We supply belt-driven axes to one big packaging machine builder, and every January they want a few percent off. The servo motor is our dearest bought item, so I want our own: a 750 W AC servo motor with a built-in encoder, 30,000 a year, at a factory cost under 85 euros. It has to give 2.39 N·m continuously at 3000 rpm, 7.16 N·m at peak, and reach 5000 rpm lightly loaded. Our amplifier stays: 200 V three-phase, 4.4 A continuous, 13.2 A for 3 s. It reads position over RS-485 at 5 V and needs at least 20 bits a turn. No brake, these axes lie flat.

It must bolt onto our existing plates: 80 mm square flange, 70 h7 pilot 3 mm high, four M6 screws on a 90 mm circle, put in from the motor's side. The shaft end is 19 h6 and reaches 40 mm past the flange face, with a 6 x 6 x 22 key and an M6 thread in its end. The belt pulls 390 N halfway along it, and you can get 150 N lengthwise. I want 20,000 hours at rated speed. Behind the flange face there's 130 mm, and nothing but the leads may stand more than 60 mm from the shaft's axis on top or 40 mm on the other sides. Keep it to 3 kg.

The plate is 250 x 250 x 6 aluminium in air of up to 40 °C. Machines get washed down, so IP65, except at the shaft opening and the plugs. Give each lead at least 250 mm, ending in the plugs our harness takes: four ways at 4.2 mm pitch for power, nine ways at 4.14 mm for the encoder. Fitters will tug on them, so count on 50 N.

# The design

**What the axis asks**

2.39 N·m at 314 rad/s is 750 W. The amplifier's currents fix the torque per ampere: 2.39 / 4.4 and 7.16 / 13.2 both come to 0.54 N·m/A. Its 200 V caps the back voltage at 5000 rpm. The turns must fit between these two limits.

The belt load acts 20 mm ahead of the flange face. With the bearings' centres 6.5 and 86.5 mm behind that face, the rear one takes 390 × 26.5 / 80 = 129 N and the front one 519 N.

**Getting the torque into 130 mm**

I choose permanent magnets on the rotor and one coil round each of twelve teeth. A distributed winding is the alternative, but its crossing coil ends would need about 18 mm a side where these insulators need 7.5 mm. The motor would grow from 117 to about 138 mm.

The rotor is 45 mm across with a 48 mm stack. Shear at its surface is 2.39 / (2π × 0.0225² × 0.048) = 16 kPa, modest enough for a motor without a fan. The running gap is 0.5 mm.

Eight poles against twelve teeth cog every 15°. The sixteen magnets therefore sit in two rows, 7.5° apart, so that the rows oppose each other. They are bonded to laminated cores, inside a 0.2 mm stainless sleeve.

**Forty-three turns**

Each phase has four coils of 43 turns in series, 172 in all. I estimate 0.47 mWb a pole with the magnets at 110 °C. With 0.866 for the winding and 0.966 for the stagger, that gives 3/√2 × 4 × 172 × 0.866 × 0.966 × 0.00047 = 0.57 N·m/A before saturation. At 13.2 A the iron saturates, and I expect about 7.2 N·m, hardly above the target.

At 5000 rpm the back voltage is about 173 V hot and 193 V cold. With 47 turns it would be 211 V cold, above the supply. With 39 turns the peak would fall to about 6.5 N·m. So 43 stays, with little margin on either side.

**Winding 360,000 teeth a year**

A one-piece stator would have to be wound through slot openings of 2 mm, and a needle for this wire is about 2.5 mm wide. I split the stator into twelve segments of M400-50A sheet, interlocked in a progressive die, and wind each from outside. Tongues and grooves close them into a ring. Moulded PBT insulators and aramid liners part copper from iron, and a ring-shaped board behind the coils joins the phases.

The frame is shrunk on. A die-cast pot would need about 1.2 mm of draft a side over 69 mm, and would carry lasting tension in a brittle casting. An extruded 6063-T6 frame has neither problem, and its section brings the ports for screws and dowels with it.

The ring is 0.10 to 0.13 mm larger than the bore. At the tight end the mean hoop stress is 0.13 / 75 × 70,000 = 121 MPa, against a yield of about 170 MPa; the thin flute floors take more than the mean, so this fit must be proved. When 87 K warmer, aluminium gains 0.074 mm on steel. That leaves 0.026 mm at the widest bore, enough for some 80 N·m if the ring is exactly to size. Its tolerance has yet to be set, and both ends of the fit worked out with it.

**Getting rid of the heat**

Copper loses 3 × 4.4² × 0.88 Ω = 51 W cold and about 70 W hot. With iron and bearings I expect 100 W. On the given plate the frame should near 110 °C and the winding about 123 °C. Epoxy therefore fills the space round the coils and carries heat to the frame. The wire is class H, the power cores are ETFE, and the bearing grease is polyurea.

A frame at 110 °C burns whoever touches it, and so does the plate that cools it. The frame therefore bears a hot-surface sign on the side across from its rating plate, and the axis's manual must call for the machine's own guards to keep hands off both without shutting out the air; how much warmer the motor runs behind them has to be worked out.

**Two bearings, one of them free**

The 19 mm shaft end must pass through the front bearing, so 20 mm is its smallest bore. The load is 519 N radially and up to 215 N lengthwise, with 65 N of preload. A 6004 would last about 15,000 h. A 6204, rated at some 12.8 kN, gives about 33,000 h.

It is held both ways, on the shaft by a collar and a circlip, in the bracket by the seat's floor and a steel retainer. Its seat is 0.02 mm tight when cold but opens by some 0.04 mm when hot, so the retainer's clamp has to stop the ring from turning.

The rear 6202 floats against a wave washer. If it were fixed too, about 0.07 mm of thermal growth between the bearings would load both. An O-ring in its seat centres it and resists creep. It has shields, as rubbing seals would add heat beside the encoder.

The C45 shaft sees 390 × 19.5 / 673 = 11 MPa of bending at the circlip groove, and 390 × 26.5 / 785 = 13 MPa inside the front bearing. Even five times that at a notch, 66 MPa, is far below the steel's fatigue limit of some 250 MPa. At peak torque the key bears 754 N on 16 × 2.7 mm, about 17 MPa.

**Brackets that leave room for a screw head**

Both brackets are A380 die castings, with the bores and joint faces turned. At 30,000 a year this costs less than cutting them from solid. Four deep flutes run along the motor. Their floor lies up to 39.65 mm from the axis, so a 10 mm M6 head on the 90 mm circle passes with 45 − 39.65 − 5 = 0.35 mm to spare. Four M4 screws from the rear clamp the brackets on the frame, outside the joints' O-rings.

**Twenty bits from a shaft that wobbles**

A code track of 10.7 mm radius that runs 0.01 mm off centre misreads by up to 156 steps of 20 bits. One read head would pass that error on. Two opposite heads average it out, and the board's controller, once chosen, is to store a table of what remains.

The disc's hub slides onto a ground 8 mm stub and is clamped by one screw, so neither bearings nor glass feel a press. A pin keeps its angle to the magnets. A moulded base guards the disc and carries the board, which two unevenly spaced dowels locate.

**Leads instead of sockets**

The brief wants plugs on leads, so the leads are soldered in inside, which saves two sealed sockets a motor. The power lead leaves toward the flange under a moulded cover. A crimped ferrule behind the cover's wall takes the pull. The cover tips about feet that reach from 3 mm ahead of its two M2 screws to 2.1 mm behind them. A 50 N pull along the motor, 6.4 mm above the frame, loads the screws with 50 × 6.4 / 3 = 107 N together. Straight up, 9 mm ahead of them, it is worse: 50 × 11.1 / 2.1 = 264 N. The earth core has the most slack, so it is strained last. The encoder lead leaves the rear cap through a gland, which grips it by a squeezed rubber insert alone. Its five cores, in ETFE like the power lead's, are soldered into the encoder board. It should reach about 103 °C there, where a small socket such as the JST GH is rated to only 85 °C; tin-silver-copper solder melts at 217 °C. If the insert slips, these joints take the pull.

**Building and servicing it**

Wind the teeth, close the ring and shrink on the frame at 150 °C. Solder the board and phase cores, then pour the resin with the frame as its mould. Fit the earth lug and outlet cover. Press the finished rotor into the front bracket and its bearing, and fit the circlip through the nose. Guide that end through the stator and close the rear. The encoder goes on last and is set against a reference.

The cap comes off for access to the encoder, but a new disc or board means setting it again, and a new board must be soldered to its lead. A potted winding can't be repaired, which is the price of cooling it this way.

**Check against the brief**

- Rated torque: to be tested; about 2.5 N·m expected at 4.4 A.
- Peak torque: to be tested; about 7.2 N·m, with almost no margin. Saturation has to be computed before tooling; if it takes more, a longer stack with fewer turns must make up for it.
- 5000 rpm: to be tested; 193 V cold against 200 V. The amplifier's lowest output has yet to be asked for; under 193 V, the turns must be cut by more than the stack grows.
- Shaft loads: met by hand sums, 66 MPa with a notch against some 250 MPa. The front ring's clamp when hot is to be tested.
- 20,000 h: fatigue life met, at about 33,000 h; grease life at this heat to be worked out from its maker's data, and tested with the seals. Standard 2RS seals are NBR, so FKM ones must be ordered.
- Flange, key and end thread: met, as given. Shaft end: open; the 19 mm diameter stops 5 mm short of the flange face, so the buyer must say whether 35 mm suits the pulleys.
- Space: met; 117.1 mm behind the flange face, 53.1 mm above the axis, 40 mm on the other sides.
- Mass: about 2.6 kg without leads, by estimate; to be weighed.
- 40 °C air: to be tested, with the machine's guards in place. The encoder lead's joints, at about 103 °C, stay 114 K below their solder's melting point.
- IP65: to be tested. The outlet's foam gasket has screws at one end only, so I claim no immersion; if jets get in, the other end needs one too. The encoder gland's NBR insert runs near its heat limit, so it must change to FKM, and its ageing needs a test too.
- 20 bits, 5 V: not shown yet; the read heads are specified for both, but the missing controller must pass all 20 bits on; accuracy to be tested.
- RS-485: not met yet; the lead has its two wires, but the board's controller and line driver are still to be chosen, for 125 °C and for the amplifier's protocol, and the model lacks both.
- Leads and plugs: met; about 280 mm and 310 mm, with the given plugs.
- 50 N pull: to be tested; the encoder lead is the weaker one, and needs a ferrule inside the cap if its insert slips.
- 85 euros: not costed; suppliers' quotes are needed before release. The extruded frame, die-cast brackets, stamped segments and flying leads serve it.

design.py (build123d, millimetres) builds the pieces and their assembly, and ends with product, the parts list, where each made piece names the folder of its shop programs. Its other words: bodies: what moves as one, the first standing still; joins: how the copies of a body hold; joints: a tree, each at 0 in the pose drawn; flexible: thin and springy; cables: drawn only; order: each copy with the way it comes from, and how far; show: about six seconds of the product at work; stands: false if it is held, hung or bolted down; mounted: what a wall, door or bench holds; in_place: wound, tied or threaded where it sits; carries: the load of its use; yearly: how many are made in a year; spec: the ratings, loads, sizes and flows of such a product; drives: what moves each axis; tools: tool points with their payload; tolerances: datums, sizes and fits that matter, by piece. Part 1 of 2:

FILE: design.py
import functools
import math

from build123d import *


# Round the motor's axis, z runs from the flange face to the rear and y is up.

# Mounting face: IEC 60072 flange, pilot 70 h7, four holes for M6 on PCD 90
FLANGE = 80
EAR_T, EAR_R = 8, 7
PILOT_D, PILOT_H = 70, 3
MOUNT_PCD, MOUNT_D, MOUNT_EDGE = 90, 7, 0.5

# Outside of brackets and frame
FRONT_L, FRAME_L, PLATE_T, PAD_H, CAP_H = 18, 69, 7, 5, 18
FRAME_W = 79.6
FLUTE_AT, FLUTE_R, EAR_ROOT_R = 25.3, 6.5, 0.5  # leaves a flat of 12 round each mounting hole, for an ISO 7089 washer M6
REAR_FLUTE_AT, REAR_FLUTE_R, FLUTE_EDGE_R = 26, 7, 2.5
FLUTE_FLOOR_R, FLUTE_ROOT_R = 39.6, 3
CAST_DRAFT, CORE_DRAFT, CAST_STOCK = 0.8, 3, 0.5
CAST_EDGE_R, CAST_ROOT_R = 0.7, 1
REAR_Z = FRONT_L + FRAME_L
CAP_Z = REAR_Z + PLATE_T + PAD_H
BODY_SCREW_AT, BODY_SCREW_L, BODY_HOLE_D, BODY_TAP_L = (21, 36), 85, 4.5, 9
DOWEL_AT, DOWEL_D, DOWEL_L, DOWEL_DEPTH, DOWEL_PORT_D = (-21, 36), 3, 8, 4, 3.3

# Bracket joints: spigot and O-ring
FRONT_BORE_D, REAR_BORE_D, EXTRUDED_BORE_D = 75, 74, 73
UNDERCUT_D, UNDERCUT_W = FRONT_BORE_D + 0.4, 1.5  # lets the stator's sharp edge reach its shoulder
SPIGOT_L, SPIGOT_WALL, SPIGOT_PLAY = 4, 2, 0.06
FRONT_MOUTH_D = FRONT_BORE_D + 0.05  # the shrunk-in stator widens the frame's front mouth to this, and the spigot is sized to it
SEAL_CORD, SEAL_GROOVE_W, SEAL_GROOVE_DEPTH, SEAL_GROOVE_AT = 1, 1.5, 0.8, 1.1
LEAD_IN = 0.4

# Bearings (bore, outside, width, inner ring): a sealed 6204 locked at the drive end, a shielded 6202 floating at the hotter rear, both with polyurea grease for 150 C
FRONT_BEARING, REAR_BEARING = (20, 47, 14, 28.6), (15, 35, 11, 21.4)
FRONT_BEARING_Z, REAR_BEARING_Z = -0.5, 81
FRONT_SEAT_D, REAR_SEAT_D = FRONT_BEARING[1] - 0.02, REAR_BEARING[1] + 0.01  # N7 and H6
BEARING_END_Z = FRONT_BEARING_Z + FRONT_BEARING[2]
HUB_FACE_Z = BEARING_END_Z - 0.2  # the narrowest outer ring still stands proud, so that the retainer clamps it
NOSE_BORE_D, RELIEF_D, RELIEF_L = 30, 38, 0.5  # the bore lets in the circlip, and a sleeve that backs the inner ring
POCKET_RADII, POCKET_WEB, POCKET_CORNER_R, POCKET_FLOOR_Z = (27.5, 33.4), 5.5, 2, 10.5  # the wall of 4 round the seat bears the bearing's press fit
FLANGE_POCKET_ENDS, FLANGE_POCKET_DEPTHS = [(12, 36.2, 2.2), (20.5, 34.5, 3.3)], (5.5, 11)  # ends: x, y, radius
CORED_LEAD_D = 3.2
RETAINER_D, RETAINER_BORE_D, RETAINER_T, RETAINER_PCD = 64, 41, 2, 55
RETAINER_SEAT_D, RETAINER_RIM_Z = RETAINER_D + 0.3, HUB_FACE_Z + 1
RETAINER_SCREW_L, RETAINER_TAP_L, COUNTERSINK_D = 8, 7, 6.72  # ISO 10642 M3
CLIP_GROOVE_D, CLIP_GROOVE_W, CLIP_T = 19, 1.3, 1.2  # DIN 471 20 x 1.2
WAVE_D, WAVE_BORE_D, WAVE_T, WAVE_ROOM, WAVE_SQUEEZE = 34.8, 28, 0.4, 1.5, 0.3
# An O-ring in the rear seat centres the floating ring, stops it creeping, and keeps the wave washer in during assembly
CREEP_RING_D, CREEP_CORD, CREEP_GROOVE_W, CREEP_GROOVE_AT = 34.5, 1.5, 2, 2.5
CREEP_GROOVE_D = CREEP_RING_D + 2 * CREEP_CORD
REAR_HUB_D, REAR_POCKET_DEPTH, RIB_T, RIB_H, NECK_GAP_D = 46, 4, 2.5, 3, 13

# Shaft: end 19 h6 x 40 with a DIN 6885 key 6 x 6
SHAFT_D, SHAFT_OUT = 19, 40
KEY_W, KEY_L, KEYWAY_DEPTH, KEY_Z = 6, 22, 3.5, -27.5
END_TAP_D, END_TAP_L, CENTRE_RIM = 6, 12, 0.3
JOURNAL_FROM_Z, JOURNAL_GRIP = -PILOT_H - 2, 0.01  # k6; its step stops a hub short of the bracket
COLLAR_D, CORE_SEAT_D, CORE_GRIP, SHOULDER_D = 26, 19, 0.04, 18.6  # the core's seat has a straight knurl
NECK_D, STUB_D, STUB_Z, SHAFT_END_Z, STUB_TAP_L = 12, 8, 95.5, 100, 8
STUB_PLAY = 0.005  # g5 in the hub's H6 bore, so the hub runs true within 0.01

# Stator: twelve segments, each an interlocked stack with two insulators, two liners, two terminal pins and a coil
TEETH, STATOR_Z, STACK_L = 12, 23.5, 48
LAMINATION_T, INTERLOCK_D, INTERLOCK_H = 0.5, 1.5, 0.25
LAYERS = round(STACK_L / LAMINATION_T)
# The frame is shrunk on at 150 C. Its bore is M7, so that the widest one still grips the stator when the motor is hot.
STATOR_GRIP, STATOR_SEAT_BAND = 0.1, (-0.03, 0)
STATOR_D, STATOR_BORE_D = FRONT_BORE_D + STATOR_GRIP, 46
TOOTH_W, SHOE_W, SHOE_X, YOKE_X, SLOT_R = 6, 10, 24.1, 32.5, 0.3
TONGUE_AT, TONGUE_R, BACK_GROOVE_W, BACK_GROOVE_DEPTH = 35.5, 0.8, 1.6, 0.6
PEG_X, PEG_W, PEG_L, PEG_H = 34.8, 1.4, 2.4, 2
TOOTH_INTERLOCKS = [(26.5, 0), (31.5, 0)]  # in line with the flux, so that no eddy current circles through them
FIRST_TOOTH_ANGLE = 115
LINER_T, LINER_OVERHANG, LINER_LAP, LINER_PLAY = 0.18, 2, 2.5, 0.1
BOBBIN_H, BOBBIN_R, BOBBIN_WALL, BOBBIN_DRAFT = 7.5, 0.8, 1, 0.5
BOBBIN_T = LINER_OVERHANG + BOBBIN_R
INNER_CHEEK_W, INNER_CHEEK_H, OUTER_CHEEK_W, OUTER_CHEEK_R, BOBBIN_FOOT_X = 12, 6.2, 16, 35.1, 36.3
PIN_AT, PIN_D, PIN_L, PIN_DEPTH, POST_H, POST_W = (33.7, 3), 1, 8, 3, 5, 3
PIN_GRIP = 0.008  # strains the plastic under 1 %; the pin's knurled foot, which bites into it, is drawn smooth
# The turns, 0.834 over their enamel, lie in layers of 9, 9, 9, 9 and 7
TURNS, WIRE_D, WRAP_H = 43, 0.75, 1.6
COIL_STATIONS = [(SHOE_X + LINER_T, 3), (27, 3.75), (YOKE_X - LINER_T, 3.75)]  # x, and the build of four and five nested layers
POTTING_GAP, POTTING_LEVEL, POTTING_HUB_ROOM = 0.2, 10.6, 0.5
RING_D, RING_BORE_D, BOARD_T = 72, 48, 1.6
RING_Z = STATOR_Z + STACK_L + BOBBIN_H
PIN_HOLE_D, LEAD_HOLE_D = 1.3, 1.3
LEAD_PAD_R, LEAD_PAD_ANGLES = 27, (112, 100, 88)

# Rotor: two rows of eight bread-loaf magnets, staggered against cogging
POLES, STAGGER = 8, 7.5
CORE_D, POLE_RIB_W, POLE_RIB_H = 37.1, 1, 0.6
INDEX_PCD, INDEX_D = 28, 2.5
PACK_L, MAGNET_PLAY = STACK_L / 2, 0.3  # the die counts a pack to its height within half a sheet
MAGNET_T, MAGNET_EDGE_T, MAGNET_ANGLE, MAGNET_L = 3.6, 1.4, 41.4, PACK_L - MAGNET_PLAY
SLEEVE_D, SLEEVE_T = 45, 0.2
BALANCE_D, BALANCE_T, BALANCE_PCD, BALANCE_HOLE_D, BALANCE_HOLES = 44.4, 2, 34, 3, 12
COLLAR_END_Z = STATOR_Z - BALANCE_T
CORE_END_Z = STATOR_Z + STACK_L + BALANCE_T

# Encoder: reflective code disc on a hub, read by two opposite heads on a dowelled board, so that run-out and bearing play cancel
RECESS_D, RECESS_Z, CAP_PILOT_D, CAP_PILOT_H = 44, 96.5, 48, 2.5
BASE_H, BASE_WALL, BASE_BORE_D, BASE_BOSS_D = 7, 1.4, 22, 4.4
BASE_D, GATE_FLAT_DEPTH = RECESS_D - 0.2, 0.8  # the flat keeps the gate's vestige, 0.5 at most, off the recess's wall
BOARD_D, BOARD_BORE_D, BOARD_PCD, BOARD_HOLE_D, BOARD_SCREW_L, BOARD_TAP_L = 44.8, 7, 39, 2.2, 14, 5.5
BOARD_DOWEL_D, BOARD_DOWEL_L, BOARD_DOWEL_PLAY, BOARD_DOWEL_ANGLES = 2, 12, 0.05, (150, 300)  # unevenly spaced: the board fits one way only
BOARD_Z = RECESS_Z + BASE_H
BOARD_DOWEL_DEPTH = BOARD_DOWEL_L - BASE_H - BOARD_T
HUB_Z, HUB_D, HUB_FLANGE_D, HUB_FLANGE_T, HUB_WEB_T, HUB_EDGE, HUB_SCREW_L = 96.8, 11.5, 18, 1.2, 1.5, 0.3, 8
HUB_PIN_D, HUB_PIN_L, HUB_PIN_DEPTH, NOTCH_W, NOTCH_H = 2, 4, 2.1, 2.1, 1.2
DISC_D, DISC_BORE_D, DISC_T = 26, 11.6, 1  # the play on the hub's boss is the room for centring it
TRACK_R, SENSOR_ANGLES, SENSOR_W, SENSOR_H = 10.7, (270, 90), 5, 0.9
SIGNAL_PADS, SIGNAL_HOLE_D = [(14.5 - 2 * k, 7) for k in range(5)], 0.8  # the encoder lead's cores are soldered in here, as a small socket would not stand the heat

# Encoder cap, and the pad of the rear bracket under it: one quarter of the outline as (x, y, corner radius)
PAD_CORNERS = [(13, 30, 2.5), (-20.5, 30, 4), (-20.5, 21.5, 2.5), (-24, 18.8, 3), (-24, 13, 2.5)]
CAP_D, CAP_WALL, CAP_DRAFT, CAP_EDGE_R, CAP_ROOT_R = 52.4, 2.1, 1, 0.4, 0.6
FOOT_T, FOOT_EDGE_R, SCREW_SEAT_T, SCREW_SEAT_D = 3.8, 1, 3, 7.6
CAP_SCREW_AT, CAP_SCREW_L, CAP_TAP_L = (-16.5, 25.8), 10, 7
PIP_AT, PIP_D, PIP_H = (-27.2, 9), 3, 1
GLAND_FLAT_X, GLAND_LIP = 17.3, 2
GLAND_X, GLAND_Z, GLAND_SEAT_Y = 10.5, 109.5, 25.8
GLAND_NUT_D, GLAND_NUT_H, GLAND_HEX_H, GLAND_RIBS, GLAND_MOUTH_D = 12.6, 8.4, 2.2, 48, 8
GLAND_THREAD_D, GLAND_PITCH, NIPPLE_IN, NIPPLE_OUT, NIPPLE_BORE_D = 10, 1, 4, 4, 7.3
GLAND_TAP_L, GLAND_CONE_Z, GLAND_CONE_H, GLAND_SQUEEZE = 5, 6.9, 0.3, 0.7
GLAND_CORE_D = GLAND_THREAD_D - GLAND_PITCH
CAP_SEAL_CORD, CAP_SEAL_ROOM = 1.5, (1.9, 1.2)

# Power outlet on top of the frame: y runs from its screws toward the flange, z up from the frame
OUTLET_Z = 71.5
OUTLET_W, OUTLET_FRONT, OUTLET_BACK, OUTLET_BASE_H = 26.6, 3.5, -14.7, 4.3
HOOD_W, HOOD_FRONT, HOOD_BACK, HOOD_H, HOOD_NECK_W, HOOD_WALL, HOOD_EDGE_R = 23, -4, -13.4, 13.3, 12.2, 1.3, 1.5
HOOD_NECK_FRONT = OUTLET_FRONT - 0.4
NOSE_W, NOSE_FRONT, NOSE_AXIS_H, NOSE_DRAFT, BUSH_D = 10.2, 9.5, 6.4, 3, 7.8
OUTLET_SCREW_X, OUTLET_SCREW_L = 9.5, 8
GASKET_T, GASKET_SEATED_T, GASKET_WEB = 1.5, 1, 3  # closed-cell EPDM foam, soft enough for two screws at one end
BUSH_L, BUSH_SQUEEZE, LEAD_NOTCH_W = 5.6, 0.2, 6.2
FERRULE_FLANGE, FERRULE_FLANGE_T, FERRULE_AF, FERRULE_L, FERRULE_BITE = (8.2, 9), 1, 7.2, 4, 0.2
LEAD_SLOT_X, LEAD_SLOT_Z, LEAD_SLOT_L, LEAD_SLOT_W = -5.2, 80.7, 8, 4
GROMMET_WALL, GROMMET_LIP, GROMMET_L = 0.7, 0.45, 3.6
EARTH_X, EARTH_Z, EARTH_SCREW_L, LUG_T = 2.5, 80, 5, 0.8
LUG_ROOT, LUG_RISE, LUG_TURN, LUG_BARREL_L = 4.5, 70, -90, 4

# Leads, plugs and blank rating plates
POWER_LEAD_D, POWER_SLEEVE_D, POWER_CORE_D = 6, 7.6, 1.6
ENCODER_LEAD_D, ENCODER_CORE_D = 7, 0.9
POWER_PITCH, POWER_PLUG_L, SIGNAL_PITCH, SIGNAL_PLUG_L = 4.2, 21.5, 4.14, 36
LABEL_T, SIDE_LABEL, SIDE_LABEL_Z, CAP_LABEL, SIGN_R = 0.1, (40, 22), 65.5, (28, 18), 14.4

# Pan head screws with captive washers, JIS B 1188: pitch, head across and high, washer across, both washers high
SEMS = {2: (0.4, 3.8, 1.6, 4.3, 0.8), 3: (0.5, 5.5, 2, 6, 1), 4: (0.7, 7, 2.6, 7.8, 1.4)}
M2_CLEAR_D, M3_CLEAR_D = 2.4, 3.4

LOW = (Align.CENTER, Align.CENTER, Align.MIN)
HIGH = (Align.CENTER, Align.CENTER, Align.MAX)


def polar(radius, angle):
    return radius * math.cos(math.radians(angle)), radius * math.sin(math.radians(angle))


def turned(point, angle):
    """A point (x, y, ...) turned about the axis."""
    (x, y, *rest), (c, s) = point, polar(1, angle)
    return (round(x * c - y * s, 6), round(x * s + y * c, 6), *rest)


def four(*points):
    return [turned(p, angle) for angle in (0, 90, 180, 270) for p in points]


def mirrored(points):
    """A right half, followed by its left half."""
    return [*points, *[(-x, *rest) for x, *rest in reversed(points)]]


def lean(height, angle):
    return height * math.tan(math.radians(angle))


def outline(corners):
    """A face through corners (x, y) or (x, y, radius)."""
    area = sum(a[0] * b[1] - a[1] * b[0] for a, b in zip(corners, corners[1:] + corners[:1]))
    with BuildSketch(mode=Mode.PRIVATE) as sketch:
        Polygon(*[c[:2] for c in (corners if area > 0 else corners[::-1])], align=None)
        for x, y, radius in (c for c in corners if len(c) == 3):
            fillet(sketch.vertices().sort_by_distance((x, y, 0))[0], radius)
    return sketch.face()


def teardrop(small, large):
    """A face round two circles (x, y, radius)."""
    heading = math.degrees(math.atan2(large[1] - small[1], large[0] - small[0]))
    flank = math.degrees(math.acos((small[2] - large[2]) / math.dist(small[:2], large[:2])))
    with BuildSketch(mode=Mode.PRIVATE) as sketch:
        with BuildLine():
            tip = CenterArc(small[:2], small[2], heading + flank, 360 - 2 * flank)
            heel = CenterArc(large[:2], large[2], heading - flank, 2 * flank)
            Line(tip @ 1, heel @ 0)
            Line(heel @ 1, tip @ 0)
        make_face()
    return sketch.face()


def revolved(profile):
    """A solid of revolution about z through (radius, z) or (radius, z, corner radius)."""
    with BuildPart(mode=Mode.PRIVATE) as part:
        with BuildSketch(Plane.XZ):
            add(outline(profile))
        revolve(axis=Axis.Z)
    return part.part


def ring(d, bore_d, height):
    with BuildPart() as part:
        with BuildSketch():
            Circle(d / 2)
            Circle(bore_d / 2, mode=Mode.SUBTRACT)
        extrude(amount=height)
    return part.part


def drafted(amount, angle, mode=Mode.ADD):
    """Extrudes the last sketch along z, narrowing by the draft angle."""
    for prism in extrude(amount=amount, mode=Mode.PRIVATE).solids():
        box = prism.bounding_box()
        start = Plane((0, 0, box.min.Z if amount > 0 else box.max.Z), z_dir=(0, 0, amount))
        add(prism.draft([f for f in prism.faces() if abs(f.normal_at().Z) < 0.5], start, angle), mode=mode)


def at_height(part, z):
    return [e for e in part.edges() if abs(e.bounding_box().min.Z - z) < 1e-3 and abs(e.bounding_box().max.Z - z) < 1e-3]


def tapped_hole(d, pitch, depth):
    """A blind tapped hole going down from z = 0: the thread, then the tap drill and its point."""
    core, end = (d - pitch) / 2, depth + 2 * pitch
    return revolved([(0, 0), (d / 2, 0), (d / 2, -depth), (core, -depth), (core, -end), (0, -end - lean(core, 20))])


def dowel_hole(d, depth):
    radius, end = d / 2, depth + 0.6
    return revolved([(0, 0), (radius, 0), (radius, -end), (0, -end - lean(radius, 20))])


def fluted(across, at, radius):
    """Corners of a square with its four corner flutes."""
    half = across / 2
    return four((half, at, FLUTE_EDGE_R), (at, at, radius), (at, half, FLUTE_EDGE_R))


def lamination(section, interlocks, parting):
    """Half-sheared pegs press into the pits of the next sheet. The parting sheet, which ends a stack, is pierced there instead."""
    with BuildPart() as part:
        extrude(section, amount=LAMINATION_T, dir=(0, 0, 1))
        with Locations(*interlocks):
            Cylinder(INTERLOCK_D / 2, LAMINATION_T if parting else INTERLOCK_H, align=LOW, mode=Mode.SUBTRACT)
            if not parting:
                with Locations((0, 0, LAMINATION_T)):
                    Cylinder(INTERLOCK_D / 2, INTERLOCK_H, align=LOW)
    return part.part


def spigot_profile(bore_d, way):
    """A bracket's spigot with its O-ring groove, from the joint face at z = 0 to the tip."""
    r, root = (bore_d - SPIGOT_PLAY) / 2, bore_d / 2 - SEAL_GROOVE_DEPTH
    near, far = SEAL_GROOVE_AT, SEAL_GROOVE_AT + SEAL_GROOVE_W
    return [(x, way * z) for x, z in [(r, 0), (r, near), (root, near), (root, far), (r, far), (r, SPIGOT_L - LEAD_IN), (r - LEAD_IN, SPIGOT_L)]]


BODY_SCREWS, CAP_SCREWS = four(BODY_SCREW_AT), four(CAP_SCREW_AT)
MOUNT_HOLES, RETAINER_SCREWS = four(polar(MOUNT_PCD / 2, 45)), four((RETAINER_PCD / 2, 0))
BOARD_SCREWS = [polar(BOARD_PCD / 2, angle) for angle in (90, 210, 330)]
BOARD_DOWELS = [polar(BOARD_PCD / 2, angle) for angle in BOARD_DOWEL_ANGLES]
SENSORS = [polar(TRACK_R, angle) for angle in SENSOR_ANGLES]
TOOTH_ANGLES = [FIRST_TOOTH_ANGLE + k * 360 / TEETH for k in range(TEETH)]
LEAD_PADS = [polar(LEAD_PAD_R, angle) for angle in LEAD_PAD_ANGLES]


# ---------------------------------------------------------------- housing


@functools.cache
def front_casting():
    """The front bracket as it leaves the die, with stock on the faces that are turned."""
    stock, back = CAST_STOCK, FRONT_L + CAST_STOCK
    spigot, well = FRONT_BORE_D / 2 + stock, FRONT_BORE_D / 2 - SPIGOT_WALL - stock
    seat, recess, gap = FRONT_BEARING[1] / 2 - stock, RETAINER_SEAT_D / 2 - stock, NOSE_BORE_D / 2 - stock
    floor, relief, tip, nose = FRONT_BEARING_Z + stock, RELIEF_D / 2 - stock, back + SPIGOT_L, -PILOT_H - stock
    with BuildPart() as body:
        with BuildSketch(Plane.XY.offset(EAR_T - 2)):
            add(outline(fluted(FLANGE + 1, FLUTE_AT, FLUTE_R)))
            offset(amount=EAR_ROOT_R + 0.2)
        extrude(amount=2)
        with BuildSketch(Plane.XY.offset(EAR_T)) as waist:
            add(outline(fluted(FLANGE + 1, FLUTE_AT, FLUTE_R)))
        drafted(back - EAR_T, CAST_DRAFT)
        fillet([e for e in at_height(body, EAR_T) if waist.sketch.distance_to(e @ 0.5) < 1e-3], EAR_ROOT_R)
        with BuildSketch(Plane.XY.offset(-stock)):
            RectangleRounded(FLANGE, FLANGE, EAR_R)
        drafted(back + 1, CAST_DRAFT, mode=Mode.INTERSECT)
    with BuildPart() as casting:
        with BuildSketch(Plane.XY.offset(-stock)):
            RectangleRounded(FLANGE, FLANGE, EAR_R)
        drafted(EAR_T + stock, CAST_DRAFT)
        fillet(at_height(casting, EAR_T), CAST_EDGE_R)
        add(body.part)
        add(revolved([(0, nose), (PILOT_D / 2 + stock - 0.1, nose), (PILOT_D / 2 + stock + 0.1, -stock), (0, -stock)]))
        add(revolved([(0, back), (spigot + 0.1, back), (spigot - 0.1, tip), (0, tip)]))
        add(revolved([(0, nose), (gap, nose), (gap - 0.2, floor - RELIEF_L), (relief - 0.5, floor - RELIEF_L), (relief + 0.5, floor), (seat - 0.3, floor, stock),
                      (seat + 0.25, HUB_FACE_Z + stock), (recess - 0.1, HUB_FACE_Z + stock, stock), (recess, RETAINER_RIM_Z + stock), (well - 0.2, RETAINER_RIM_Z + stock, stock), (well + 0.2, tip), (0, tip)]), mode=Mode.SUBTRACT)
        with BuildPart(mode=Mode.SUBTRACT) as pockets:
            with BuildSketch(Plane.XY.offset(nose)) as sectors:
                inner, outer = POCKET_RADII
                Circle(outer)
                Circle(inner, mode=Mode.SUBTRACT)
                for angle in (0, 90):
                    Rectangle(FLANGE, POCKET_WEB, rotation=angle, mode=Mode.SUBTRACT)
                fillet(sectors.vertices(), POCKET_CORNER_R)
            drafted(POCKET_FLOOR_Z - nose, CORE_DRAFT)
            fillet(at_height(pockets, POCKET_FLOOR_Z), CAST_ROOT_R)
        for side, depth in zip((1, -1), FLANGE_POCKET_DEPTHS):  # shallow in front of the body screws
            with BuildSketch(Plane.XY.offset(-stock)), PolarLocations(0, 4):
                add(teardrop(*[(side * x, y, r) for x, y, r in FLANGE_POCKET_ENDS]))
            drafted(depth + stock, CORE_DRAFT, mode=Mode.SUBTRACT)
        (x, y, r), (shallow, deep) = FLANGE_POCKET_ENDS[0], FLANGE_POCKET_DEPTHS
        with BuildSketch(Plane.XY.offset(shallow)), Locations(*four((x, y))):
            Circle(r - lean(shallow + stock, CORE_DRAFT) - 0.1)
        drafted(deep - shallow, CORE_DRAFT, mode=Mode.SUBTRACT)
        with BuildSketch(Plane.XY.offset(back)), Locations(*BODY_SCREWS):
            Circle(CORED_LEAD_D / 2)
        drafted(-BODY_TAP_L, CORE_DRAFT - 1, mode=Mode.SUBTRACT)
    return casting.part


def front_face_profile():
    """Turned from the front: pilot and flange face."""
    r = PILOT_D / 2 - 0.01
    return [(0, -PILOT_H), (r - LEAD_IN, -PILOT_H), (r, LEAD_IN - PILOT_H), (r, 0), (FLANGE * 0.7, 0)]


def front_bore_profile():
    """Turned from the rear: the retainer's recess, the bearing's seat, a relief for its seal, and the nose's bore."""
    recess, seat, floor = RETAINER_SEAT_D / 2, FRONT_SEAT_D / 2, FRONT_BEARING_Z
    return [(recess + LEAD_IN, RETAINER_RIM_Z), (recess, RETAINER_RIM_Z - LEAD_IN), (recess, HUB_FACE_Z), (seat + LEAD_IN, HUB_FACE_Z), (seat, HUB_FACE_Z - LEAD_IN), (seat, floor),
            (RELIEF_D / 2, floor), (RELIEF_D / 2, floor - RELIEF_L), (NOSE_BORE_D / 2, floor - RELIEF_L), (NOSE_BORE_D / 2, -PILOT_H)]


def make_front_bracket():
    well, far = FRONT_BORE_D / 2 - SPIGOT_WALL, FLANGE * 0.7
    spigot = [(r, FRONT_L + z) for r, z in spigot_profile(FRONT_MOUTH_D, 1)]
    with BuildPart() as part:
        add(front_casting())
        add(revolved([*front_face_profile(), (far, -EAR_T), (0, -EAR_T)]), mode=Mode.SUBTRACT)
        add(revolved([(far, FRONT_L), *spigot, (well, FRONT_L + SPIGOT_L), (well, RETAINER_RIM_Z), *front_bore_profile(),
                      (0, -PILOT_H), (0, 2 * FRONT_L), (far, 2 * FRONT_L)]), mode=Mode.SUBTRACT)
        with Locations(*[(*p, EAR_T) for p in MOUNT_HOLES]):
            CounterSinkHole(MOUNT_D / 2, MOUNT_D / 2 + MOUNT_EDGE, counter_sink_angle=90)
        with Locations(*[(*p, FRONT_L) for p in BODY_SCREWS]):
            add(tapped_hole(4, 0.7, BODY_TAP_L), mode=Mode.SUBTRACT)
        with Locations((*DOWEL_AT, FRONT_L)):
            add(dowel_hole(DOWEL_D, DOWEL_DEPTH), mode=Mode.SUBTRACT)
        with Locations(*[(*p, HUB_FACE_Z) for p in RETAINER_SCREWS]):
            add(tapped_hole(3, 0.5, RETAINER_TAP_L), mode=Mode.SUBTRACT)
    return part.part


@functools.cache
def frame_section():
    """The extruded section: four flutes whose floors follow the bore, screw ports and dowel ports."""
    half = FRAME_W / 2
    with BuildSketch(mode=Mode.PRIVATE) as section:
        Rectangle(FRAME_W, 2 * FLUTE_AT)
        Rectangle(2 * FLUTE_AT, FRAME_W)
        Circle(FLUTE_FLOOR_R)
        fillet([v for v in section.vertices() if max(abs(v.X), abs(v.Y)) < half - 1], FLUTE_ROOT_R)
        fillet([v for v in section.vertices() if max(abs(v.X), abs(v.Y)) > half - 0.01], FLUTE_EDGE_R)
        Circle(EXTRUDED_BORE_D / 2, mode=Mode.SUBTRACT)
        with Locations(*BODY_SCREWS):
            Circle(BODY_HOLE_D / 2, mode=Mode.SUBTRACT)
        with Locations(*four(DOWEL_AT)):
            Circle(DOWEL_PORT_D / 2, mode=Mode.SUBTRACT)
    return section.face()


STATOR_SEAT_L = STATOR_Z + STACK_L - FRONT_L


def frame_bore_profile():
    """The stator's seat ends at a shoulder; the smaller bore beyond it takes the rear spigot."""
    front, rear, shoulder = FRONT_BORE_D / 2, REAR_BORE_D / 2, STATOR_SEAT_L
    return [(front + LEAD_IN, 0), (front, LEAD_IN), (front, shoulder), (rear, shoulder), (rear, FRAME_L - LEAD_IN), (rear + LEAD_IN, FRAME_L)]


FRAME_TAPS = [(-OUTLET_SCREW_X, OUTLET_Z, 2, 0.4), (OUTLET_SCREW_X, OUTLET_Z, 2, 0.4), (EARTH_X, EARTH_Z, 3, 0.5)]


def make_frame():
    top = Plane((0, FRAME_W / 2, -FRONT_L), x_dir=(1, 0, 0), z_dir=(0, -1, 0))
    with BuildPart() as part:
        extrude(frame_section(), amount=FRAME_L, dir=(0, 0, 1))
        add(revolved([(0, 0), *frame_bore_profile(), (0, FRAME_L)]), mode=Mode.SUBTRACT)
        with Locations((0, 0, STATOR_SEAT_L)):
            Cylinder(UNDERCUT_D / 2, UNDERCUT_W, align=HIGH, mode=Mode.SUBTRACT)
        with BuildSketch(top):
            with Locations((LEAD_SLOT_X, LEAD_SLOT_Z)):
                SlotOverall(LEAD_SLOT_L, LEAD_SLOT_W)
            for x, z, d, _ in FRAME_TAPS:
                with Locations((x, z)):
                    Circle(d / 2)
        extrude(amount=EAR_T, mode=Mode.SUBTRACT)
    return part.part


@functools.cache
def rear_casting():
    """The rear bracket as it leaves the die; z = 0 is its joint face."""
    stock, pad = CAST_STOCK, PLATE_T + PAD_H + CAST_STOCK
    spigot, well, tip = REAR_BORE_D / 2 + stock, REAR_BORE_D / 2 - SPIGOT_WALL - 0.2, -SPIGOT_L - stock
    hub, seat, mouth = REAR_HUB_D / 2, REAR_BEARING[1] / 2 - stock, REAR_BEARING_Z - REAR_Z - stock
    floor = REAR_BEARING_Z + REAR_BEARING[2] + WAVE_ROOM - REAR_Z - stock
    pilot, top, recess, gap = CAP_PILOT_D / 2 + stock, pad + CAP_PILOT_H, RECESS_D / 2 - stock, NECK_GAP_D / 2 - stock
    with BuildPart() as casting:
        with BuildSketch(Plane.XY.offset(-stock)):
            add(outline(fluted(FLANGE, REAR_FLUTE_AT, REAR_FLUTE_R)))
        drafted(PLATE_T + stock, 2 * CAST_DRAFT)
        fillet(at_height(casting, PLATE_T), CAST_EDGE_R)
        with BuildSketch(Plane.XY.offset(PLATE_T)) as foot:
            add(outline(four(*PAD_CORNERS)))
            offset(amount=lean(PAD_H, CORE_DRAFT) + 0.1)
        drafted(pad - PLATE_T, CORE_DRAFT)
        fillet([e for e in at_height(casting, PLATE_T) if foot.sketch.distance_to(e @ 0.5) < 1e-3], CAST_EDGE_R)
        add(revolved([(0, pad), (pilot + 0.1, pad), (pilot - 0.1, top), (0, top)]))
        add(revolved([(well, -stock), (spigot + 0.1, -stock), (spigot - 0.1, tip), (well + 0.2, tip)]))
        with BuildPart(mode=Mode.SUBTRACT):  # pockets
            add(revolved([(hub, -stock), (well, -stock), (well - 0.25, REAR_POCKET_DEPTH, CAST_ROOT_R), (hub + 0.25, REAR_POCKET_DEPTH, CAST_ROOT_R)]))
            for x, y in CAP_SCREWS:  # a broad rib takes each cap screw's blind hole, and a narrow one lies between
                for width, turn in ((2 * RIB_T, 0), (RIB_T, 45)):
                    with BuildSketch(Plane.XY.offset(REAR_POCKET_DEPTH + 1)), PolarLocations((hub + well) / 2, 1, math.degrees(math.atan2(y, x)) + turn):
                        Rectangle(well - hub + 4, width + 2 * lean(1, CORE_DRAFT))
                    drafted(-RIB_H - 1, CORE_DRAFT, mode=Mode.SUBTRACT)
        add(revolved([(0, -stock), (hub, -stock), (hub - 0.3, mouth), (0, mouth)]))
        add(revolved([(0, mouth), (seat + 0.25, mouth), (seat - 0.3, floor, stock), (gap - 0.2, floor), (gap, RECESS_Z - REAR_Z + stock),
                      (recess - 0.15, RECESS_Z - REAR_Z + stock, stock), (recess + 0.15, top), (0, top)]), mode=Mode.SUBTRACT)
    return casting.part


def rear_bore_profile():
    """Turned from the front: the floating bearing's seat, and the gap round the shaft's neck."""
    seat, mouth = REAR_SEAT_D / 2, REAR_BEARING_Z - REAR_Z
    floor = mouth + REAR_BEARING[2] + WAVE_ROOM
    return [(seat + LEAD_IN, mouth), (seat, mouth + LEAD_IN), (seat, floor), (NECK_GAP_D / 2, floor), (NECK_GAP_D / 2, RECESS_Z - REAR_Z)]


def rear_pad_profile():
    """Turned from the rear: the cap's seat and pilot, then the encoder's recess."""
    pad, pilot, recess = PLATE_T + PAD_H, CAP_PILOT_D / 2, RECESS_D / 2
    top, floor = pad + CAP_PILOT_H, RECESS_Z - REAR_Z
    return [(FLANGE / 2, pad), (pilot, pad), (pilot, top - LEAD_IN), (pilot - LEAD_IN, top), (recess + LEAD_IN, top), (recess, top - LEAD_IN), (recess, floor), (0, floor)]


def make_rear_bracket():
    far, mouth = FLANGE * 0.7, REAR_BEARING_Z - REAR_Z
    clear = REAR_HUB_D / 2 + 2
    with BuildPart() as part:
        add(rear_casting())
        add(revolved([(far, 0), *spigot_profile(REAR_BORE_D, -1), (clear, -SPIGOT_L), (clear, mouth), *rear_bore_profile(),
                      (0, RECESS_Z - REAR_Z), (0, -FRONT_L), (far, -FRONT_L)]), mode=Mode.SUBTRACT)
        with Locations((0, 0, mouth + CREEP_GROOVE_AT)):
            Cylinder(CREEP_GROOVE_D / 2, CREEP_GROOVE_W, align=LOW, mode=Mode.SUBTRACT)
        add(revolved([*rear_pad_profile(), (0, FRONT_L), (FLANGE / 2, FRONT_L)]), mode=Mode.SUBTRACT)
        with Locations(*BODY_SCREWS):
            Cylinder(BODY_HOLE_D / 2, PLATE_T + 1, align=LOW, mode=Mode.SUBTRACT)
        with Locations(*[(*p, PLATE_T + PAD_H) for p in CAP_SCREWS]):
            add(tapped_hole(3, 0.5, CAP_TAP_L), mode=Mode.SUBTRACT)
        with Locations(*[(*p, RECESS_Z - REAR_Z) for p in BOARD_SCREWS]):
            add(tapped_hole(2, 0.4, BOARD_TAP_L), mode=Mode.SUBTRACT)
        with Locations(*[(*p, RECESS_Z - REAR_Z) for p in BOARD_DOWELS]):
            add(dowel_hole(BOARD_DOWEL_D, BOARD_DOWEL_DEPTH), mode=Mode.SUBTRACT)
        with Locations(Location((*DOWEL_AT, 0), (180, 0, 0))):
            add(dowel_hole(DOWEL_D, DOWEL_DEPTH), mode=Mode.SUBTRACT)
    return part.part


def make_bearing_retainer():
    with BuildPart() as part:
        add(ring(RETAINER_D, RETAINER_BORE_D, RETAINER_T))
        with Locations(*[(*p, RETAINER_T) for p in RETAINER_SCREWS]):
            CounterSinkHole(M3_CLEAR_D / 2, COUNTERSINK_D / 2, counter_sink_angle=90)
    return part.part


# ---------------------------------------------------------------- stator: a segment's tooth lies along x


@functools.cache
def stator_section():
    half, outer, bore = 180 / TEETH, STATOR_D / 2, STATOR_BORE_D / 2
    with BuildSketch(mode=Mode.PRIVATE) as section:
        Circle(outer)
        Circle(bore, mode=Mode.SUBTRACT)
        Polygon((0, 0), polar(FLANGE, -half), polar(FLANGE, half), align=None, mode=Mode.INTERSECT)
        for side in (1, -1):
            slot = [(0, SHOE_W / 2), (SHOE_X, SHOE_W / 2), (SHOE_X, TOOTH_W / 2, SLOT_R), (YOKE_X, TOOTH_W / 2, SLOT_R), (YOKE_X, outer), (0, outer)]
            add(outline([(x, side * y, *r) for x, y, *r in slot]), mode=Mode.SUBTRACT)
        with Locations(polar(TONGUE_AT, half)):
            Circle(TONGUE_R)
        with Locations(polar(TONGUE_AT, -half)):
            Circle(TONGUE_R + 0.03, mode=Mode.SUBTRACT)
        with Locations((PEG_X, 0)):
            RectangleRounded(PEG_W, PEG_L, SLOT_R, mode=Mode.SUBTRACT)
        with Locations((outer, 0)):  # the winder and the shrinking fixture locate in this groove
            RectangleRounded(2 * BACK_GROOVE_DEPTH, BACK_GROOVE_W, SLOT_R, mode=Mode.SUBTRACT)
    return section.face()


def make_stator_lamination():
    return lamination(stator_section(), TOOTH_INTERLOCKS, parting=False)


def make_stator_parting_lamination():
    return lamination(stator_section(), TOOTH_INTERLOCKS, parting=True)


def slot_edge(x):
    """How far from the tooth's middle a wrapped coil may reach at x."""
    return lean(x, 180 / TEETH) - LINER_PLAY


def make_slot_liner():
    """Lines one side of the tooth and laps both insulators. Its two flaps are folded over the wound coil, and part it from the next phase."""
    t, flank, shoe, yoke = LINER_T, TOOTH_W / 2, SHOE_X, YOKE_X
    flap = lambda x, sheets: (x, slot_edge(x) - sheets * t)
    with BuildPart() as part:
        with BuildSketch():
            add(outline([flap(yoke - t, 0), flap(shoe, 0), (shoe, flank, SLOT_R), (yoke, flank, SLOT_R), flap(yoke, 1.2), flap(yoke - LINER_LAP, 1.2), flap(yoke - LINER_LAP, 2.2),
                         flap(yoke - t, 2.2), (yoke - t, flank + t, SLOT_R - t), (shoe + t, flank + t, SLOT_R - t), flap(shoe + t, 1), flap(yoke - t, 1)]))
        extrude(amount=STACK_L / 2 + LINER_OVERHANG, both=True)
    return part.part


PINS = [(PIN_AT[0], side * PIN_AT[1]) for side in (-1, 1)]


@functools.cache
def make_tooth_insulator():
    """Sits on the stack's end at z = 0, with a peg in the yoke. Saddle and cheeks follow the slot, so that the liners lie on them; the outer cheek holds the terminal pins."""
    flank, wall = TOOTH_W / 2, BOBBIN_WALL
    with BuildPart() as part:
        with BuildSketch(Plane.YZ.offset(SHOE_X - wall / 2)):
            add(outline(mirrored([(flank, 0), (flank, BOBBIN_T, BOBBIN_R)])))
        extrude(amount=YOKE_X - SHOE_X + wall)
        with BuildSketch():
            add(outline([(YOKE_X + wall, -flank), (BOBBIN_FOOT_X, -flank, 1), (BOBBIN_FOOT_X, flank, 1), (YOKE_X + wall, flank)]))
        drafted(wall, BOBBIN_DRAFT)
        with BuildSketch(), Locations((SHOE_X - wall / 2, 0)):
            RectangleRounded(wall, INNER_CHEEK_W, 0.3)
        drafted(INNER_CHEEK_H, BOBBIN_DRAFT)
        with BuildSketch() as cheek:
            Circle(OUTER_CHEEK_R)
            with Locations((YOKE_X, 0)):
                Rectangle(FLANGE, OUTER_CHEEK_W, align=(Align.MIN, Align.CENTER), mode=Mode.INTERSECT)
            fillet(cheek.vertices(), 0.4)
        drafted(BOBBIN_H, BOBBIN_DRAFT)
        with BuildSketch(Plane.XY.offset(BOBBIN_H)), Locations(*PINS):
            Rectangle(2 * POST_W, POST_W)
        drafted(POST_H - BOBBIN_H, CORE_DRAFT, mode=Mode.SUBTRACT)
        with Locations(*[(*p, POST_H) for p in PINS]):
            Cylinder((PIN_D - PIN_GRIP) / 2, PIN_DEPTH, align=HIGH, mode=Mode.SUBTRACT)
        with BuildSketch(), Locations(((SHOE_X + YOKE_X) / 2, 0)):
            RectangleRounded(YOKE_X - SHOE_X - wall, TOOTH_W - 2.4 * wall, 0.5)
        drafted(BOBBIN_T - 1.2 * wall, CORE_DRAFT, mode=Mode.SUBTRACT)
        with BuildSketch(), Locations((PEG_X, 0)):
            RectangleRounded(PEG_W - 0.2, PEG_L - 0.2, SLOT_R)
        extrude(amount=-PEG_H)
    return part.part


def make_terminal_pin():
    with BuildPart() as part:
        Cylinder(PIN_D / 2, PIN_L, align=LOW)
        chamfer(part.edges().filter_by(GeomType.CIRCLE), 0.3)
    return part.part


def winding_envelope(stations):
    """The outside of a coil, thicker toward the yoke as the slot widens; z = 0 is the stack's middle."""
    with BuildPart(mode=Mode.PRIVATE) as part:
        for x, build in stations:
            with BuildSketch(Plane.YZ.offset(x)):
                RectangleRounded(TOOTH_W + 2 * (LINER_T + build), STACK_L + 2 * (BOBBIN_T + build), BOBBIN_R + build)
        loft(ruled=True)
    return part.part


def coil_ends():
    """Each end of the wire leaves through a notch of the outer cheek, and is wrapped twice round its pin; z = 0 is the stack's end."""
    with BuildPart(mode=Mode.PRIVATE) as part, Locations(*[(*p, POST_H) for p in PINS]):
        Cylinder(PIN_D / 2 + WIRE_D, WRAP_H, align=LOW)
        with Locations(Location((0, 0, WRAP_H / 2), (0, -90, 0))):
            Cylinder(WIRE_D / 2, POST_W, align=LOW)
    return part.part


def make_coil():
    """Enamelled wire, drawn as one pack with its two ends"""
    with BuildPart() as part:
        add(winding_envelope(COIL_STATIONS))
        with BuildSketch(Plane.YZ):
            RectangleRounded(TOOTH_W + 2 * LINER_T, STACK_L + 2 * BOBBIN_T, BOBBIN_R)
        extrude(amount=FLANGE, mode=Mode.SUBTRACT)
        with Locations((0, 0, STACK_L / 2)):
            add(coil_ends())
        with Locations(*PINS):
            Cylinder(PIN_D / 2 + 0.02, STACK_L, align=LOW, mode=Mode.SUBTRACT)
    return part.part


def potting(profile, terminals):
    """Resin round the coil ends of one side; z = 0 is the stack's end."""
    (_, thin), (_, thick) = COIL_STATIONS[0], COIL_STATIONS[-1]
    with BuildPart(mode=Mode.PRIVATE) as tooth:
        with Locations((0, 0, -STACK_L / 2)):
            add(winding_envelope([(SHOE_X - 0.2, thin), *COIL_STATIONS[1:-1], (YOKE_X + 0.2, thick)]))
        with BuildSketch():
            add(outline([(x, side * slot_edge(x)) for x, side in ((SHOE_X, -1), (YOKE_X, -1), (YOKE_X, 1), (SHOE_X, 1))]))
        extrude(amount=LINER_OVERHANG, both=True)
        add(make_tooth_insulator())
        if terminals:
            add(coil_ends())
            with Locations(*[(*p, POST_H - PIN_DEPTH) for p in PINS]):
                Cylinder(PIN_D / 2 + 0.02, PIN_L, align=LOW)
    with BuildPart() as part:
        add(revolved(profile))
        with PolarLocations(0, TEETH):
            add(tooth.part, mode=Mode.SUBTRACT)
    return part.part.solids().sort_by(SortBy.VOLUME)[-1]


def make_front_potting():
    """Cast between the frame and the potting plug, whose step leaves room for the front spigot."""
    bore, outer, step = STATOR_BORE_D / 2, FRONT_BORE_D / 2, STATOR_Z - FRONT_L - SPIGOT_L - 0.3
    nested = outer - SPIGOT_WALL - POTTING_GAP
    return potting([(bore, 0), (outer, 0), (outer, step), (nested, step), (nested, BOBBIN_H), (bore, BOBBIN_H)], terminals=False)


def phase_way(k):
    """A phase core's way through the frame's slot, and over the connection board to its hole."""
    slot_x, lane = LEAD_SLOT_X + 2 * (k - 1), RING_Z + BOARD_T + POWER_CORE_D / 2
    return [(slot_x, FRAME_W / 2 + 0.5, LEAD_SLOT_Z), (slot_x, RING_D / 2 - 0.5, lane), (*LEAD_PADS[k], lane)]


def connection_room():
    """What the resin closes round behind the coils: the board, the phase cores, the grommet's foot and the earth screw's tip."""
    with BuildPart(mode=Mode.PRIVATE) as part:
        with Locations((0, 0, RING_Z)):
            add(ring(RING_D, RING_BORE_D, BOARD_T))
        with BuildSketch(Plane.XZ.offset(-FRAME_W / 2)):
            with Locations((LEAD_SLOT_X, LEAD_SLOT_Z)):
                SlotOverall(LEAD_SLOT_L + 0.2, LEAD_SLOT_W + 0.2)
            with Locations((EARTH_X, EARTH_Z)):
                Circle(M3_CLEAR_D / 2)
        extrude(amount=GROMMET_L)
        for k in range(len(LEAD_PADS)):
            _, edge, pad = map(Vector, phase_way(k))
            slot = edge + Vector(0, GROMMET_L, 0)
            path = Edge.make_spline([slot, edge, pad], tangents=[edge - slot, (edge - slot).normalized() + (pad - edge).normalized(), edge - slot])
            with BuildSketch(Plane(slot, z_dir=edge - slot)):
                Circle(POWER_CORE_D / 2 + 0.1)
            sweep(path=path)
    return part.part


def make_rear_potting():
    """Its level covers the coils, the connection board and its live joints, and stays under the rear spigot. Its step leaves room for the rear hub."""
    bore, outer, hub = STATOR_BORE_D / 2, REAR_BORE_D / 2, REAR_HUB_D / 2 + POTTING_HUB_ROOM
    with BuildPart() as part:
        add(potting([(bore, 0), (outer, 0), (outer, POTTING_LEVEL), (hub, POTTING_LEVEL), (hub, BOBBIN_H), (bore, BOBBIN_H)], terminals=True))
        with Locations(Location((0, 0, -STATOR_Z - STACK_L), -FIRST_TOOTH_ANGLE)):
            add(connection_room(), mode=Mode.SUBTRACT)
    return part.part


COIL_PADS = [[turned(p, angle) for p in PINS] for angle in TOOTH_ANGLES]


def make_connection_board():
    with BuildPart() as part:
        with BuildSketch():
            Circle(RING_D / 2)
            Circle(RING_BORE_D / 2, mode=Mode.SUBTRACT)
            for places, d in ((sum(COIL_PADS, []), PIN_HOLE_D), (LEAD_PADS, LEAD_HOLE_D)):
                with Locations(*places):
                    Circle(d / 2, mode=Mode.SUBTRACT)
        extrude(amount=BOARD_T)
    return part.part


# ---------------------------------------------------------------- rotor

FRONT_JOURNAL_D, REAR_JOURNAL_D = FRONT_BEARING[0] + JOURNAL_GRIP, REAR_BEARING[0] + JOURNAL_GRIP
REAR_JOURNAL_END_Z = REAR_BEARING_Z + REAR_BEARING[2] + 0.8
# Diameter, from, to; each step rises toward the collar
FRONT_STEPS = [(SHAFT_D - 0.01, -SHAFT_OUT, JOURNAL_FROM_Z), (FRONT_JOURNAL_D, JOURNAL_FROM_Z, BEARING_END_Z), (COLLAR_D, BEARING_END_Z, COLLAR_END_Z)]
REAR_STEPS = [(STUB_D - STUB_PLAY, SHAFT_END_Z, STUB_Z), (NECK_D, STUB_Z, REAR_JOURNAL_END_Z), (REAR_JOURNAL_D, REAR_JOURNAL_END_Z, REAR_BEARING_Z),
              (SHOULDER_D, REAR_BEARING_Z, CORE_END_Z + 1), (CORE_SEAT_D + CORE_GRIP, CORE_END_Z + 1, COLLAR_END_Z), (COLLAR_D, COLLAR_END_Z, BEARING_END_Z)]
HUB_PIN_SEAT = Plane((0, STUB_D / 2 - HUB_PIN_DEPTH, HUB_Z), x_dir=(0, 0, -1), z_dir=(0, 1, 0)).location


def stepped(steps):
    """A shaft's profile from its end inward, with a lead-in at each step."""
    points, before = [], 0
    for d, start, end in steps:
        edge = LEAD_IN if d - before > 4 * LEAD_IN else (d - before) / 2
        points += [(d / 2 - edge, start), (d / 2, start + math.copysign(LEAD_IN, end - start)), (d / 2, end)]
        before = d
    return [p for p, q in zip(points, [(0, 0)] + points) if math.dist(p, q) > 1e-6]


def centre_hole(tap_d):
    """A 60 degree centre in the mouth of a thread."""
    radius = tap_d / 2 + CENTRE_RIM
    return revolved([(0, 0), (radius, 0), (0, -lean(radius, 60))])


def make_shaft():
    with BuildPart() as part:
        add(revolved([(0, -SHAFT_OUT), *stepped(FRONT_STEPS)[:-1], *stepped(REAR_STEPS)[-2::-1], (0, SHAFT_END_Z)]))
        with BuildSketch(Plane.XY.offset(FRONT_BEARING_Z)):
            Circle(COLLAR_D / 2)
            Circle(CLIP_GROOVE_D / 2, mode=Mode.SUBTRACT)
        extrude(amount=-CLIP_GROOVE_W, mode=Mode.SUBTRACT)
        with BuildSketch(Plane((0, SHAFT_D / 2 - KEYWAY_DEPTH, KEY_Z), x_dir=(0, 0, 1), z_dir=(0, 1, 0))):
            SlotOverall(KEY_L, KEY_W)
        extrude(amount=KEY_W, mode=Mode.SUBTRACT)
        with Locations(Location((0, 0, -SHAFT_OUT), (180, 0, 0))):
            add([tapped_hole(END_TAP_D, 1, END_TAP_L), centre_hole(END_TAP_D)], mode=Mode.SUBTRACT)
        with Locations((0, 0, SHAFT_END_Z)):
            add([tapped_hole(3, 0.5, STUB_TAP_L), centre_hole(3)], mode=Mode.SUBTRACT)
        with Locations(HUB_PIN_SEAT):
            Cylinder(HUB_PIN_D / 2, HUB_PIN_L, align=LOW, mode=Mode.SUBTRACT)
    return part.part


INDEX_HOLES, CORE_INTERLOCKS = four(polar(INDEX_PCD / 2, STAGGER / 2)), four(polar(INDEX_PCD / 2, 45))


@functools.cache
def rotor_section():
    """Ribs locate the magnets. The index holes are half the stagger off the poles, so the second pack is the first turned over."""
    with BuildSketch(mode=Mode.PRIVATE) as section:
        Circle(CORE_D / 2)
        with PolarLocations(CORE_D / 2, POLES, 180 / POLES):
            RectangleRounded(2 * POLE_RIB_H, POLE_RIB_W, 0.25)
        Circle(CORE_SEAT_D / 2, mode=Mode.SUBTRACT)
        with Locations(*INDEX_HOLES):
            Circle(INDEX_D / 2, mode=Mode.SUBTRACT)
    return section.face()


def make_rotor_lamination():
    return lamination(rotor_section(), CORE_INTERLOCKS, parting=False)


def make_rotor_parting_lamination():
    return lamination(rotor_section(), CORE_INTERLOCKS, parting=True)

def make_magnet():
    seat, half = CORE_D / 2, MAGNET_ANGLE / 2
    with BuildPart() as part:
        with BuildSketch():
            with BuildLine():
                inside = ThreePointArc(polar(seat, -half), (seat, 0), polar(seat, half))
                crown = ThreePointArc(polar(seat + MAGNET_EDGE_T, -half), (seat + MAGNET_T, 0), polar(seat + MAGNET_EDGE_T, half))
                Line(inside @ 0, crown @ 0)
                Line(inside @ 1, crown @ 1)
            make_face()
        extrude(amount=MAGNET_L, dir=(0, 0, 1))
    return part.part


def make_magnet_sleeve():
    return ring(SLEEVE_D, SLEEVE_D - 2 * SLEEVE_T, CORE_END_Z - COLLAR_END_Z)


BALANCE_PLACES = [polar(BALANCE_PCD / 2, k * 360 / BALANCE_HOLES) for k in range(BALANCE_HOLES)]


def make_balance_ring():
    """Its holes take the balancing putty, which is left out"""
    with BuildPart() as part:
        add(ring(BALANCE_D, CORE_SEAT_D, BALANCE_T))
        with Locations(*BALANCE_PLACES):
            Hole(BALANCE_HOLE_D / 2)
    return part.part


# ---------------------------------------------------------------- encoder

HUB_SEAT = SHAFT_END_Z - HUB_Z
HUB_L = HUB_SEAT + HUB_WEB_T


def make_encoder_hub():
    """Slides onto the ground stub, and its screw clamps it to the shaft's end, so neither bearings nor glass bear a press. Its notch takes the shaft's pin, which keeps the disc's angle to the magnets."""
    boss, flange, bore, edge = HUB_D / 2, HUB_FLANGE_D / 2, STUB_D / 2, HUB_EDGE
    with BuildPart() as part:
        add(revolved([(bore + edge, 0), (boss, 0), (boss, HUB_SEAT - HUB_FLANGE_T), (flange, HUB_SEAT - HUB_FLANGE_T), (flange, HUB_SEAT),
                      (boss, HUB_SEAT), (boss, HUB_L - edge), (boss - edge, HUB_L), (M3_CLEAR_D / 2, HUB_L), (M3_CLEAR_D / 2, HUB_SEAT), (bore, HUB_SEAT), (bore, edge)]))
        Box(NOTCH_W, HUB_D, NOTCH_H, align=(Align.CENTER, Align.MIN, Align.MIN), mode=Mode.SUBTRACT)
    return part.part


def base_section(inset):
    """The base in plan: round, with a flat on +x for its gate."""
    radius = BASE_D / 2 - inset
    with BuildSketch(mode=Mode.PRIVATE) as section:
        Circle(radius)
        with Locations((radius - GATE_FLAT_DEPTH, 0)):
            Rectangle(BASE_D, BASE_D, align=(Align.MIN, Align.CENTER), mode=Mode.SUBTRACT)
    return section.face()


def make_encoder_base():
    """A dust wall round the disc, with a floor that keeps grease away; it is piloted in the bracket's recess."""
    with BuildPart() as part:
        with BuildSketch():
            add(base_section(0))
        drafted(BASE_H, 1)
        with BuildPart(mode=Mode.SUBTRACT) as room:
            with BuildSketch(Plane.XY.offset(BASE_H)):
                add(base_section(BASE_WALL))
            drafted(BASE_WALL - BASE_H, 1)
            fillet(at_height(room, BASE_WALL), 0.5)
        Cone(BASE_BORE_D / 2, BASE_BORE_D / 2 + 0.05, BASE_WALL, align=LOW, mode=Mode.SUBTRACT)
        with BuildSketch():
            with Locations(*BOARD_SCREWS, *BOARD_DOWELS):
                Circle(BASE_BOSS_D / 2)
        drafted(BASE_H, 1)
        with BuildSketch(Plane.XY.offset(BASE_H)):
            with Locations(*BOARD_SCREWS, *BOARD_DOWELS):
                Circle(M2_CLEAR_D / 2)
        drafted(-BASE_H, 0.6, mode=Mode.SUBTRACT)
    return part.part


def make_encoder_board():
    with BuildPart() as part:
        add(ring(BOARD_D, BOARD_BORE_D, BOARD_T))
        with Locations(*BOARD_SCREWS):
            Hole(BOARD_HOLE_D / 2)
        with Locations(*BOARD_DOWELS):
            Hole((BOARD_DOWEL_D + BOARD_DOWEL_PLAY) / 2)
        with Locations(*SIGNAL_PADS):
            Hole(SIGNAL_HOLE_D / 2)
    return part.part


def make_optical_sensor():
    with BuildPart() as part:
        Box(SENSOR_W, SENSOR_W, SENSOR_H, align=HIGH)
    return part.part


CAP_BORE_R = CAP_PILOT_D / 2 + 0.15


def gland_core_pin():
    core = GLAND_CORE_D / 2
    return revolved([(0, 0), (core - 0.05, 0), (core - 0.2, -CAP_H / 2), (0, -CAP_H / 2)])


def make_encoder_cap(tapped=True):
    """A cup on a lugged foot, with a flat at the top for the gland; z = 0 is the foot's face."""
    r, (seal_w, seal_h) = CAP_D / 2, CAP_SEAL_ROOM
    with BuildPart() as cup:
        with BuildSketch():
            Circle(r)
            add(outline([(0, 0), (GLAND_FLAT_X, 0), (GLAND_FLAT_X, r - 2.4, 1), (GLAND_FLAT_X + GLAND_LIP, r, 0.8), (0, r)]))
        drafted(CAP_H, CAP_DRAFT)
        fillet(at_height(cup, CAP_H), CAP_EDGE_R)
    with BuildPart() as part:
        with BuildSketch():
            add(outline(four(*PAD_CORNERS)))
        drafted(FOOT_T, 2 * CAP_DRAFT)
        fillet(at_height(part, FOOT_T), FOOT_EDGE_R)
        root = r - lean(FOOT_T, CAP_DRAFT)
        add(revolved([(0, 1), (root + CAP_ROOT_R + 0.15, 1), (root + CAP_ROOT_R + 0.05, FOOT_T), (root - 0.03, FOOT_T, CAP_ROOT_R), (root - 0.2, FOOT_T + 2), (0, FOOT_T + 2)]))
        with BuildSketch(Plane.XY.offset(FOOT_T + 1)):
            for x, y in CAP_SCREWS:
                angle = math.degrees(math.atan2(y, x))
                with Locations(Location((x, y), angle)), Locations((SCREW_SEAT_D / 2, 0)):
                    RectangleRounded(2 * SCREW_SEAT_D, SCREW_SEAT_D + 1, 1.5)
        drafted(SCREW_SEAT_T - FOOT_T - 1, 10, mode=Mode.SUBTRACT)
        add(cup.part)
        with Locations(*[(*turned(PIP_AT, angle), FOOT_T - 1) for angle in (0, 180)]):
            Cone(PIP_D / 2 + 0.1, PIP_D / 2, PIP_H + 1, align=LOW)
        with Locations(*[(*turned(PIP_AT, angle), FOOT_T) for angle in (0, 180)]):
            Cone(PIP_D / 4 - 0.05, PIP_D / 4, PIP_H, align=LOW, mode=Mode.SUBTRACT)
        with BuildPart(mode=Mode.SUBTRACT) as room:
            with BuildSketch():
                Circle(CAP_BORE_R)
            drafted(CAP_H - CAP_WALL, CAP_DRAFT)
            fillet(at_height(room, CAP_H - CAP_WALL), 1)
            Cone(CAP_BORE_R + seal_w, CAP_BORE_R + seal_w - 0.05, seal_h, align=LOW)
        with Locations(*CAP_SCREWS):
            Cone(M3_CLEAR_D / 2 + 0.05, M3_CLEAR_D / 2, SCREW_SEAT_T, align=LOW, mode=Mode.SUBTRACT)
        with Locations(Plane((GLAND_X, GLAND_SEAT_Y, GLAND_Z - CAP_Z), z_dir=(0, 1, 0))):
            Cylinder(GLAND_NUT_D / 2 + 0.2, 1, align=LOW, mode=Mode.SUBTRACT)
            add(gland_core_pin(), mode=Mode.SUBTRACT)
            if tapped:
                Cylinder(GLAND_THREAD_D / 2, CAP_H / 2, align=HIGH, mode=Mode.SUBTRACT)
    return part.part


def make_gland_nut(tapped=True):
    """Ribbed, with a thin hexagon on top. It stops on the cap at z = 0, when its cone has squeezed the seal onto the lead."""
    r, core, mouth, ribbed = GLAND_NUT_D / 2, GLAND_CORE_D / 2, GLAND_MOUTH_D / 2, GLAND_NUT_H - GLAND_HEX_H
    with BuildPart() as part:
        with BuildSketch():
            Circle(r)
            with PolarLocations(r, GLAND_RIBS):
                RegularPolygon(0.28, 4, mode=Mode.SUBTRACT)
        drafted(ribbed, CAP_DRAFT / 2)
        with BuildSketch(Plane.XY.offset(ribbed)):
            RegularPolygon(r - 0.75, 6, major_radius=False, rotation=15)
            Circle(r - 0.35, mode=Mode.INTERSECT)
        drafted(GLAND_HEX_H, CAP_DRAFT)
        add(revolved([(0, 0), (core, 0), (core - 0.07, GLAND_CONE_Z), (mouth, GLAND_CONE_Z + GLAND_CONE_H), (mouth - 0.02, GLAND_NUT_H), (0, GLAND_NUT_H)]), mode=Mode.SUBTRACT)
        if tapped:
            Cylinder(GLAND_THREAD_D / 2, GLAND_TAP_L, align=LOW, mode=Mode.SUBTRACT)
    return part.part
